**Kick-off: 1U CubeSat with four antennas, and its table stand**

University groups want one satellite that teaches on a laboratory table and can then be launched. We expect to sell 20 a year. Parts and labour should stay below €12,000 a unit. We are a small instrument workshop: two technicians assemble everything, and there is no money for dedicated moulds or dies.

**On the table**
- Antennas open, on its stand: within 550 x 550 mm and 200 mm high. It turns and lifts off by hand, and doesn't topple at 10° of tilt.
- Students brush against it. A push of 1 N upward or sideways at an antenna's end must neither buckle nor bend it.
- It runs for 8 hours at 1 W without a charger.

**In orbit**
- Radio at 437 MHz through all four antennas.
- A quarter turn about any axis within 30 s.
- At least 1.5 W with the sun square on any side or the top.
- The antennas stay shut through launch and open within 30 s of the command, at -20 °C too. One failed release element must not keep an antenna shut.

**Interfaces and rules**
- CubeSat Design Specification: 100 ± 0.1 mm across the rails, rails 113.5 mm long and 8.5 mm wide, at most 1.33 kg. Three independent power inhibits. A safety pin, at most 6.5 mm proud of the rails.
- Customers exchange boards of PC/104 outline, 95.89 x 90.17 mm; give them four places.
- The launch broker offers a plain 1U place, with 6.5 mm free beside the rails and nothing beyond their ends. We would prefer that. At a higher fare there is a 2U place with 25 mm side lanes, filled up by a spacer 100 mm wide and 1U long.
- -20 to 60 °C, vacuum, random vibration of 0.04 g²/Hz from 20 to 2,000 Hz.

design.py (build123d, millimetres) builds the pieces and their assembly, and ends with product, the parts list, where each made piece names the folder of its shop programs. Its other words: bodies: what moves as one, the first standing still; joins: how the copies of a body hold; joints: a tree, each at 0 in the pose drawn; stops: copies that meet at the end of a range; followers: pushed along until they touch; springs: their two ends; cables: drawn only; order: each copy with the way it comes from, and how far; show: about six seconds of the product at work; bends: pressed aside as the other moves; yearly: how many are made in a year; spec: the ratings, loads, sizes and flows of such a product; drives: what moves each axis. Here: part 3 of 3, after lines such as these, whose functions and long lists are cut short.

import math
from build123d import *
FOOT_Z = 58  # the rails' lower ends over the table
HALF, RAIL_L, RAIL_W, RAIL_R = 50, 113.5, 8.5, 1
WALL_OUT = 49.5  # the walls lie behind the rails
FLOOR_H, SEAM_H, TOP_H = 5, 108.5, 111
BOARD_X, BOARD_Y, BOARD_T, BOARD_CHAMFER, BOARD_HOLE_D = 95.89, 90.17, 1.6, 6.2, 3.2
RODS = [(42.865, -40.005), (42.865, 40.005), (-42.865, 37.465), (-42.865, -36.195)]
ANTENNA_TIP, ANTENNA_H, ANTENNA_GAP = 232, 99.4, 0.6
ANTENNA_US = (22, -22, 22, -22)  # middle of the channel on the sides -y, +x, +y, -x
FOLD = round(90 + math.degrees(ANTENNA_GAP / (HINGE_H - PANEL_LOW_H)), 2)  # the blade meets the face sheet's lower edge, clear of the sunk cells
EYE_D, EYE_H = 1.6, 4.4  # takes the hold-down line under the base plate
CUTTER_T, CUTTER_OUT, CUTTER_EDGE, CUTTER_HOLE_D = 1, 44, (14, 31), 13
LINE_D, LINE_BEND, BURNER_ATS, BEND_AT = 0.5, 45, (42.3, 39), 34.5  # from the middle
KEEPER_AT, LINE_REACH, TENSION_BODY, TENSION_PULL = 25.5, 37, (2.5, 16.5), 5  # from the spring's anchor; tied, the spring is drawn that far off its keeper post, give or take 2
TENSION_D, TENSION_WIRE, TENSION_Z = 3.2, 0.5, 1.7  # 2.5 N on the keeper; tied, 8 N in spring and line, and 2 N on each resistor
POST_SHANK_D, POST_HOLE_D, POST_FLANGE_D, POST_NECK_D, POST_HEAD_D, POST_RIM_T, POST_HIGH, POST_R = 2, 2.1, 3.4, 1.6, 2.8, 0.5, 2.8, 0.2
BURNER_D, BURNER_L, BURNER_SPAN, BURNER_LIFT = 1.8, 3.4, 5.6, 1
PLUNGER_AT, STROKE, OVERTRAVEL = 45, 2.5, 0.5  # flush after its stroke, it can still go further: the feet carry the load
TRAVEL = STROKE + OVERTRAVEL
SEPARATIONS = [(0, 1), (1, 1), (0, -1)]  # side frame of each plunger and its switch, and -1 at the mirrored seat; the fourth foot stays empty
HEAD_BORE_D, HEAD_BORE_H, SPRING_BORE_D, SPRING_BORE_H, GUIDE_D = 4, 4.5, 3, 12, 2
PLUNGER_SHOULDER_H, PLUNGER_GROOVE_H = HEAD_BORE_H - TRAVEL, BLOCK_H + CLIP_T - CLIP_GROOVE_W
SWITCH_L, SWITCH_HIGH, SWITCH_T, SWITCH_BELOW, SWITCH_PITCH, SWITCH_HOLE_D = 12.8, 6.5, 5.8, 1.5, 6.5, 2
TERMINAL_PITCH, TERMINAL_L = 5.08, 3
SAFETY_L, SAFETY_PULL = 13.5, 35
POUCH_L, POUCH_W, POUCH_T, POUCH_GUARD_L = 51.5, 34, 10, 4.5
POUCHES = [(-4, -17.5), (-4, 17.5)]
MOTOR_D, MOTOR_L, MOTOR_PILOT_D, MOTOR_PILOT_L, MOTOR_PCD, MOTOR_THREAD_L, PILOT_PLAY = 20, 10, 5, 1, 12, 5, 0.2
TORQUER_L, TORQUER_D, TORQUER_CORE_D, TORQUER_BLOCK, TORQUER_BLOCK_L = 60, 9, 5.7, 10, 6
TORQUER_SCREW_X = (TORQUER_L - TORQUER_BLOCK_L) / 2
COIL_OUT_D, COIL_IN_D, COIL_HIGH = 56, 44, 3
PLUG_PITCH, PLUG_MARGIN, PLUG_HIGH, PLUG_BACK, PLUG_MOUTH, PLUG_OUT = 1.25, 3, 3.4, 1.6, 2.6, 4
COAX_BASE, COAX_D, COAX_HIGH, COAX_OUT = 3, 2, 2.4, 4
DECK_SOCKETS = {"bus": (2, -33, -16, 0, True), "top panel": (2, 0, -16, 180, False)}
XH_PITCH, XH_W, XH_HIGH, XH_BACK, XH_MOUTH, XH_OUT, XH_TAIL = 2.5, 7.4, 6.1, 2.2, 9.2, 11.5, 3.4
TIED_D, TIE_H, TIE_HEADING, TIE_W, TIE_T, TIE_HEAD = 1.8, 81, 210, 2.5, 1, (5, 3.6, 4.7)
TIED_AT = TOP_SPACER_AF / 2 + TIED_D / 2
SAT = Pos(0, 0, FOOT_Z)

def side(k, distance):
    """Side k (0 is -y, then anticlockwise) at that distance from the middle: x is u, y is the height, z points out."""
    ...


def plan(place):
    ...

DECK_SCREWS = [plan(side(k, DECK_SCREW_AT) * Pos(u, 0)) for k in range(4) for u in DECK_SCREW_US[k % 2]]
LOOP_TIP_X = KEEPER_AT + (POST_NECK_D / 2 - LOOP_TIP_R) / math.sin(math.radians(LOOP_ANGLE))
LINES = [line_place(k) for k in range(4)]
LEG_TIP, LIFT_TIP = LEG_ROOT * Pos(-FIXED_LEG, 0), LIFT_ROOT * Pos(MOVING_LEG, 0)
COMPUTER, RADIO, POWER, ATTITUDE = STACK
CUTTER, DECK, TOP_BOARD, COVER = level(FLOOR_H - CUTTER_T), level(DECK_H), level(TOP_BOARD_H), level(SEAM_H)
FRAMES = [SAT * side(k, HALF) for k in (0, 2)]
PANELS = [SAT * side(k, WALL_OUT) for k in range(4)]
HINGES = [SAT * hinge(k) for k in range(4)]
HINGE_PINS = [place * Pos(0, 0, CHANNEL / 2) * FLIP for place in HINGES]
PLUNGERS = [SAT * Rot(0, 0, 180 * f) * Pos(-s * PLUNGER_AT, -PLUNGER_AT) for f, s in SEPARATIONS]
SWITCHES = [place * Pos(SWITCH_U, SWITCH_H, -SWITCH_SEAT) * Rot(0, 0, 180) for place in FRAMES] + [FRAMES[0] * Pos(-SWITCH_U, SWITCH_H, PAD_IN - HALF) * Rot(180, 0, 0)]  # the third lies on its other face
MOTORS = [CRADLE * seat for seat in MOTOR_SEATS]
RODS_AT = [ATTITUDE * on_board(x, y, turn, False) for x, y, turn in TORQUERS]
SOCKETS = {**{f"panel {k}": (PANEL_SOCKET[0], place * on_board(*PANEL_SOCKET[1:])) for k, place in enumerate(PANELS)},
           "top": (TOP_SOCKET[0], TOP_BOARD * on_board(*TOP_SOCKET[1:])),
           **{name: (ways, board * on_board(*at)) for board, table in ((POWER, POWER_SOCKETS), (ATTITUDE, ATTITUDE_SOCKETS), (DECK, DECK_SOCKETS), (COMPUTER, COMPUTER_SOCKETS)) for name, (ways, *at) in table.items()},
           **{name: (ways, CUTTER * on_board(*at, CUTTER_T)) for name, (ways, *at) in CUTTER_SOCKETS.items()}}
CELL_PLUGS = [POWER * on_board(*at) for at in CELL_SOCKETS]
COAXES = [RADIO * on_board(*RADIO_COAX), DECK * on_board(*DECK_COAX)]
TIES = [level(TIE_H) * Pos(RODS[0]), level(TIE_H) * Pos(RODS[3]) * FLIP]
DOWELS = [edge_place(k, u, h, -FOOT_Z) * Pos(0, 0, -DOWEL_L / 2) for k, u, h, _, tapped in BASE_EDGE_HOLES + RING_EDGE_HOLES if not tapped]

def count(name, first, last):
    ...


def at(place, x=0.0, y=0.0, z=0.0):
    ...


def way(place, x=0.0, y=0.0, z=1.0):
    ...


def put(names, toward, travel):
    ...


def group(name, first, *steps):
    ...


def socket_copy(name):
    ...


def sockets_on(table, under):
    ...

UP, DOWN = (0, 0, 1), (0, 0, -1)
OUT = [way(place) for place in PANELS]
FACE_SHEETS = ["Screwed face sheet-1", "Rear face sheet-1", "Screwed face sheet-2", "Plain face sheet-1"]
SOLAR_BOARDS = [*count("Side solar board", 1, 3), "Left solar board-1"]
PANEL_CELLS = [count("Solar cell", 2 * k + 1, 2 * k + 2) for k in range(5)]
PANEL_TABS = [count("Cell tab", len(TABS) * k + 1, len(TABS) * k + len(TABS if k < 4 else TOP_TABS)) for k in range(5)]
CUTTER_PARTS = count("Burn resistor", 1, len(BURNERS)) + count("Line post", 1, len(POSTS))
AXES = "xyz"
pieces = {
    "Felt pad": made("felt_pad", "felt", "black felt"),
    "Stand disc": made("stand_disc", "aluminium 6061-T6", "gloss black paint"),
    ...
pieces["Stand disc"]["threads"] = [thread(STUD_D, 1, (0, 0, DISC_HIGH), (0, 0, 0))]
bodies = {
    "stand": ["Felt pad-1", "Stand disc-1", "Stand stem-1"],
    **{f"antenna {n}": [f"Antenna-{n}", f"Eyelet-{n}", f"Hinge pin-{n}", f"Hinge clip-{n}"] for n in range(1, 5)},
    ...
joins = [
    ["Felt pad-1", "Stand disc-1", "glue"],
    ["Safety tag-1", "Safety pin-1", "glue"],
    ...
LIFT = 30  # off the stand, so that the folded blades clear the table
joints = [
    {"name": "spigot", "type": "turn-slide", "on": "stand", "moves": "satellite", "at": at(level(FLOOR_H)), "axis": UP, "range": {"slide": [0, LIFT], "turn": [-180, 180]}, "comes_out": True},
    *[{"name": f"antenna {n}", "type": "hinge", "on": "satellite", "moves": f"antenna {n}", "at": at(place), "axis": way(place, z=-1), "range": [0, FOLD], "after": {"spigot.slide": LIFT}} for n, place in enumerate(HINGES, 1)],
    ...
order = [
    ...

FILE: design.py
    *[group(f"frame {f + 1}", f"Side frame-{f + 1}", *[step for n, (on, _) in enumerate(SEPARATIONS, 1) if on == f for step in (
            put(f"Plunger spring-{n}", DOWN, 15), put(f"Plunger-{n}", DOWN, 20), put(f"Plunger clip-{n}", way(place, z=-1), 10),
            put([f"Separation switch case-{n}", f"Separation switch lever-{n}"], way(place, z=-1), 10),
            put(count("Switch screw", 2 * n - 1, 2 * n), way(place), 12), put(count("Switch nut", 2 * n - 1, 2 * n), way(place, z=-1), 5))]) for f, place in enumerate(FRAMES)],
    *[group(f"channel {n}", f"Antenna-{n}", put(f"Eyelet-{n}", DOWN, 5)) for n in range(1, 5)],
    *[group(f"blade {n}", f"Antenna root-{n}", put(f"Antenna buffer-{n}", UP, 5), put(f"Antenna spring-{n}", way(place, 1, 0, 0), 10), put(f"Hinge sleeve-{n}", way(place, z=-1), 10), put(f"@channel {n}", way(place, 1, 0, 0), 15),
            put(f"Hinge pin-{n}", way(place), 12), put(f"Hinge clip-{n}", way(pin, -1, 0, 0), 5)) for n, (place, pin) in enumerate(zip(HINGES, HINGE_PINS), 1)],
    group("deck", "Antenna board-1", put(sockets_on(DECK_SOCKETS, True) + ["Coax socket-2", "Torque coil-1"], DOWN, 10), put(sockets_on(DECK_SOCKETS, False), UP, 10),
          *[step for n in range(1, 5) for step in (put(f"@blade {n}", UP, 12), put(count("Root screw", 2 * n - 1, 2 * n), DOWN, 10))]),
    group("cutters", "Cutter board-1", put(socket_copy("computer"), UP, 10), put(CUTTER_PARTS, DOWN, 10), {"put": count("Line spring", 1, 4), "in_place": "opened"}),
    *[group(f"panel {k + 1}", SOLAR_BOARDS[k], put(socket_copy(f"panel {k}"), way(PANELS[k], z=-1), 10), put(PANEL_CELLS[k], OUT[k], 5),
            put(PANEL_TABS[k] + [f"End tab-{k + 1}", f"Sun sensor-{k + 1}", f"Test socket-{k + 1}"], OUT[k], 5), *([put(FACE_SHEETS[k], OUT[k], 5)] if k < 3 else [])) for k in range(4)],
    group("cover", "Top solar board-1", put(socket_copy("top"), DOWN, 10), put(PANEL_CELLS[4], UP, 5), put(PANEL_TABS[4], UP, 5), put("Top cover-1", UP, 10)),
    group("pin", "Safety pin-1", put("Safety tag-1", OUT[3], 20)),
    group("satellite", "Base plate-1", *[put(f"Dowel-{n}", way(DOWELS[n - 1]), 10) for n in (1, 2)], put(count("Stack rod", 1, 4), UP, 10),
          *[step for n, name in enumerate(("computer", "radio", "power")) for step in (put(f"@{name}", UP, 75), put(count("Spacer", 4 * n + 1, 4 * n + 4), UP, 65))],
          put("@attitude", UP, 25), put(count("Top spacer", 1, 4), UP, 30),
          put("@frame 1", OUT[0], 20), put(count("Frame screw", 1, 2), OUT[0], 15), put("@ring", OUT[2], 100), put(count("Frame screw", 3, 4), OUT[0], 15),
          put("@frame 2", OUT[2], 20), put(count("Frame screw", 5, 8), OUT[2], 15),
          *[{"put": [f"Stack pin-{n}"], "path": [[0, 0, 12], [-x / 4, -y / 4, 0], [0, 0, 20]]} for n, (x, y) in enumerate(RODS, 1)],
          put("@cutters", DOWN, 15), put(count("Cutter screw", 1, 4), DOWN, 10),
          put("@deck", UP, 30), put(count("Deck screw", 1, len(DECK_SCREWS)) + count("Standoff", 1, 2), UP, 25), {"put": count("Lead tie", 1, 2), "in_place": "tied"},
          put("@panel 4", OUT[3], 15), put(count("Left panel screw", 1, 4), OUT[3], 10), put(FACE_SHEETS[3], OUT[3], 5),
          *[step for k, numbers in ((0, (1, 6)), (2, (11, 16)), (1, (7, 10))) for step in (put(f"@panel {k + 1}", OUT[k], 15), put(count("Panel screw", *numbers), OUT[k], 10))],
          put("@cover", UP, 15), put(count("Cover screw", 1, 2), UP, 10), put("@pin", OUT[1], 20)),
    put("@satellite", UP, 20),
]


def fitted(steps):
    """All copies that those steps put."""
    return [name for step in steps for name in (fitted(step["steps"]) if "group" in step else step["put"]) if not name.startswith("@")]


bodies["satellite"] = [name for name in fitted(order) if not any(name in listed for listed in bodies.values())]


def point(x, y, h):
    return ["satellite", [x, y, FOOT_Z + h]]


def beside(k, u, h, distance):
    return ["satellite", at(SAT * side(k, distance), u, h)]


def leaving(place, x, y, z, heading, body="satellite"):
    return [body, at(place, x, y, z), way(place, *heading)]


def out_of(name):
    return leaving(SOCKETS[name][1], 0, -PLUG_OUT, PLUG_HIGH / 2, (0, -1, 0))


def into(name):
    return leaving(SOCKETS[name][1], 0, -PLUG_OUT, PLUG_HIGH / 2, (0, 1, 0))


def lead(d, finish, *through):
    return {"d": d, "finish": f"{finish} plastic", "through": list(through)}


def cell_lead(n):
    """It passes its socket and turns back into the plug, which leaves room to draw that out toward the rear."""
    (x, y), plug = POUCHES[n], CELL_PLUGS[n] * Pos(XH_PITCH / 2, -XH_OUT, XH_HIGH / 2)
    turn = (y - plan(plug)[1]) / 2
    return lead(1.6, "red", leaving(POWER, x + POUCH_L / 2, y, BOARD_T + POUCH_T / 2, (1, 0, 0)), leaving(plug, 2 * turn, -2, 1, (0, -1, 0)), leaving(plug, turn, -2 - turn, 0.5, (-1, 0, 0)), leaving(plug, 0, 0, 0, (0, 1, 0)))


def tied(n):
    return ["satellite", at(TIES[n] * Rot(0, 0, TIE_HEADING), TIED_AT), list(UP)]


def hold_down(k):
    """The line of one antenna: in under the wall, over both resistors, round the guide post under its head, and to the tip of the spring's loop."""
    u, face, neck = ANTENNA_US[k], FLOOR_H - CUTTER_T, POST_HIGH - POST_RIM_T - LINE_D / 2
    run = [(EYE_H - LINE_D, WALL_OUT), *[(face - BURNER_LIFT - BURNER_D - LINE_D / 2, distance) for distance in BURNER_ATS], (face - neck, BEND_AT + 1)]
    knot = [["satellite", at(CUTTER * LINES[k], x, 0, z)] for x, z in ((LINE_REACH - 1, neck), (LOOP_TIP_X + 1.5, TENSION_Z + LINE_D), (LOOP_TIP_X, TENSION_Z))]
    return {"d": LINE_D, "finish": "white polyethylene cord", "through": [*[beside(k, u, *place) for place in run], *knot]}


# Loops that let a panel or a board come away far enough to be unplugged
PANEL_SLACK = [(0, 39.5, 47), (-7, 38.5, 43), (-9, 38, 35), (-4, 38, 28), (4, 39, 28), (8, 40.5, 35), (4, 42.5, 42), (-3, 44.5, 44)]
TOP_SLACK = [(4, 3, 105.6), (11, 2.5, 105.3), (15, -2, 105), (10, -6, 104.8), (0, -3, 104.5), (-10, 1, 104), (-15, -2.5, 103), (-11, -7, 102), (-4, -7, 101)]
LEFT_SLACK = [(-47.6, 15, 42), (-47.7, 35, 42), (-46.3, 41, 41.5), (-41, 42.5, 40), (-33, 40, 37), (-24, 38, 35.5), (-17, 41, 37), (-16.5, 46, 41), (-21.5, 46.5, 44.8), (-26.3, 42, 46)]
CUTTER_SLACK = [(0.3, 25.5, 9.3), (3, 31, 10.5), (9, 35, 10.5), (18, 35, 10.5), (28, 29, 11.5), (31, 19, 12.6)]

# Supply rails and leads
#   SOLAR   4.5 V, 0.45 A a panel: five panels, each through its blocking diode, into the charger (0.8 A) and, by a diode, straight to the loads
#   CHARGE  5 V, 0.5 A, on the ground: from the service socket, or from a plug in the safety jack, each through a diode into a second charger on the cells' side of the whole stop circuit
#   VBAT    3.7 V, 4 A, on the power board only: two cells in parallel, each with its protection board and a 3 A plug, through the 7 A fuse, an ideal diode and the stop circuit
#   VDRIVE  3.7 V, 3 A: from VBAT through a resettable fuse of its own, onto the bus, for the attitude board, which regulates its own 3.3 V; a shunt clamp there holds it, and VBAT, to 5 V
#   ARMED 1 and ARMED 2   3.7 V, 2.5 A each: from VBAT, each through a current-limited switch and bus contacts of its own, off until the computer arms the cutters; they fire before the wheels first run
#   +3V3    3.3 V, 0.8 A: current-limited buck-boost converter on the power board, onto the bus, for computer and radio
# Loads and inputs; at the peak 3 x 0.8 + 3 x 0.08 + 0.5 + 0.35 = 3.5 A, half the fuse's rating and 1.75 A a plug
#   Wheel motors, 3: VDRIVE, 0.45 A each and 0.8 at stall, from the STSPIN233 bridges of the attitude board; an 8-way lead each, with three phases and the Hall encoder
#   Brake resistors, 4: VDRIVE above 5 V, up to 3 W against the 1.2 W that three braking wheels return, through the clamp's transistor on the attitude board
#   Torque rods, 2, and coil: VDRIVE, 0.08 A each, from the DRV8837 bridges of the attitude board; a 2-way lead each
#   Burn resistors, 4 main on ARMED 1, then 4 spare on ARMED 2 if need be: 1.8 A a set, overloaded on purpose for 5 to 12 s, each set from transistors of its own on the cutter board; the 10-way lead from the computer board, two contacts for each supply and two for the return
#   Release contacts, 2 pairs in series: two line springs that have both fallen back on their keeper posts ground an input of the computer; the same lead
#   Battery heater: VBAT, 0.5 A, four resistors under the cells, switched by a thermostat on the power board that keeps them above 5 C
#   Sun sensor and thermistor of each side panel: its 4-way lead, the power board and the bus, to the computer's converter
#   Magnetometer: on the computer board, 65 or more from motors and rods, and read while the rods are off
#   I2C on the bus: magnetometer 0x1E, current monitor 0x40, battery thermostat 0x48, the radio's thermometer 0x49, FRAM 0x50 to 0x57, and the attitude controller
#   Service socket, reached through the base plate: programming lines of both controllers, console, and CHARGE
#   Antennas: the radio's coaxial cable, the baluns and matching capacitors of the antenna board, the roots, and the buffers' gilt foil, on which the springs press the open blades with 2 N
#   Stop circuit, three independent inhibits in series, each with a gate line and transistors of its own: each separation switch cuts every load. Until the pin is pulled, the safety jack also cuts off the cells, both ways, and the panels, by transistors of its own
cables = [
    *[lead(1.6, "white", out_of(f"panel {k}"), *[beside(k, *place) for place in PANEL_SLACK], into(name)) for k, name in enumerate(("front panel", "rear panel", "back panel"))],
    lead(1.6, "white", out_of("panel 3"), *[point(*place) for place in LEFT_SLACK], into("left panel")),
    *[lead(1.2, "yellow", leaving(place, -TERMINAL_PITCH, -SWITCH_BELOW - TERMINAL_L / 2, SWITCH_T / 2, (-1, 0, 0)), beside(2 * f, -20.5 * s, 29.3, 46.3), beside(2 * f, -18 * s, 34, 47.5),
           beside(2 * f, -19 * s, 42.5, 46), into(f"switch {n}")) for n, (place, (f, s)) in enumerate(zip(SWITCHES, SEPARATIONS), 1)],
    *[cell_lead(n) for n in (0, 1)],
    lead(2, "grey", leaving(MOTORS[0], 0, -MOTOR_D / 2, -7, (0, -1, 0)), into("x wheel")),
    lead(2, "grey", leaving(MOTORS[1], 0, -MOTOR_D / 2, -7, (0, -1, 0)), into("y wheel")),
    lead(2, "grey", leaving(MOTORS[2], 0, -MOTOR_D / 2, -7, (0, -1, 0)), into("z wheel")),
    lead(1.2, "red", leaving(RODS_AT[0], -TORQUER_SCREW_X, -TORQUER_BLOCK / 2, 3, (0, -1, 0)), into("x rod")),
    lead(1.2, "red", leaving(RODS_AT[1], -TORQUER_L / 2, 0, 3, (-1, 0, 0)), into("y rod")),
    lead(1.2, "red", leaving(DECK, -24, -7, -COIL_HIGH, DOWN), point(-27.5, -7, 75), into("coil")),
    lead(2, "white", out_of("computer"), *[point(*place) for place in CUTTER_SLACK], into("cutters")),
    lead(TIED_D, "white", out_of("deck"), point(-33.5, -38.5, 70), tied(1), point(-37.5, -33.5, 90.5), into("bus")),
    lead(1.2, "white", out_of("top"), *[point(*place) for place in TOP_SLACK], into("top panel")),
    lead(TIED_D, "brown", leaving(COAXES[0], 0, -COAX_OUT, 1.5, (0, -1, 0)), point(24.5, -43.5, 36), point(26.5, -47.5, 44), point(31, -47.5, 58), point(34, -47.2, 67.5), tied(0),
         point(37.5, -36, 88.5), point(34, -22, 91.5), leaving(COAXES[1], 0, -COAX_OUT, 1.5, (0, 1, 0))),
    *[hold_down(k) for k in range(4)],
]

product = {
    "name": "1U CubeSat satellite with four antennas, on its stand",
    "yearly": 20,
    "pieces": pieces,
    "bodies": bodies,
    "joins": joins,
    "joints": joints,
    "stops": [
        {"joint": "spigot.slide", "at": 0, "between": ["Base plate-1", "Stand stem-1"]},
        *[{"joint": f"antenna {n}", "at": 0, "between": [f"Antenna-{n}", f"Antenna buffer-{n}"]} for n in range(1, 5)],
        *[{"joint": f"antenna {n}", "at": FOLD, "between": [f"Antenna-{n}", sheet]} for n, sheet in enumerate(FACE_SHEETS, 1)],
        *[{"joint": f"plunger {n}", "at": end, "between": [f"{name}-{n}", f"Side frame-{f + 1}"]} for n, (f, _) in enumerate(SEPARATIONS, 1) for end, name in ((0, "Plunger clip"), (TRAVEL, "Plunger"))],
        {"joint": "safety pin", "at": 0, "between": ["Safety pin-1", "Safety jack-1"]},
    ],
    "followers": [{"joint": f"switch lever {n}", "between": [f"Separation switch lever-{n}", f"Plunger-{n}"], "toward": -1} for n in (1, 2, 3)],
    "bends": [["Safety jack contact-1", "Safety pin-1"]],
    "springs": [
        *[{"copy": f"Antenna spring-{n}", "from": ["satellite", at(place * LEG_TIP)], "to": [f"antenna {n}", at(place * LIFT_TIP)]} for n, place in enumerate(HINGES, 1)],
        *[{"copy": f"Plunger spring-{n}", "from": ["satellite", at(place, z=SPRING_BORE_H)], "to": [f"plunger {n}", at(place, z=PLUNGER_SHOULDER_H)]} for n, place in enumerate(PLUNGERS, 1)],
    ],
    "drives": [{"joint": f"{axis} wheel", "by": [f"Wheel motor stator-{n}", f"Wheel motor rotor-{n}"], "rated": 0.002, "peak": 0.0035, "speed": 36000, "brake": False} for n, axis in enumerate(AXES, 1)],  # top speed at light load
    "cables": cables,
    "order": order,
    "show": [
        {"move": {"spigot.slide": LIFT}, "seconds": 0.4},
        {"move": {**{f"antenna {n}": FOLD for n in range(1, 5)}, "plunger 1": STROKE, "plunger 2": STROKE, "plunger 3": STROKE, "spigot.turn": -60}, "seconds": 1.2},
        {"move": {"safety pin": SAFETY_PULL}, "seconds": 0.6},
        {"move": {"plunger 1": 0, "plunger 2": 0, "plunger 3": 0}, "seconds": 0.4},
        {"move": {f"antenna {n}": 0 for n in range(1, 5)}, "seconds": 1},
        {"move": {"x wheel": 1080, "y wheel": 1080, "z wheel": -2160, "spigot.turn": 180}, "seconds": 2},
        {"move": {"spigot.slide": 0, "safety pin": 0}, "seconds": 0.5},
    ],
    "spec": {
        "size": [2 * ANTENNA_TIP, 2 * ANTENNA_TIP, FOOT_Z + RAIL_L],
        "grams": 1180,
        "volts": 3.7,
        "celsius": [-20, 60],
        "g2_per_hz": 0.04,  # random shaking at launch
    },
}
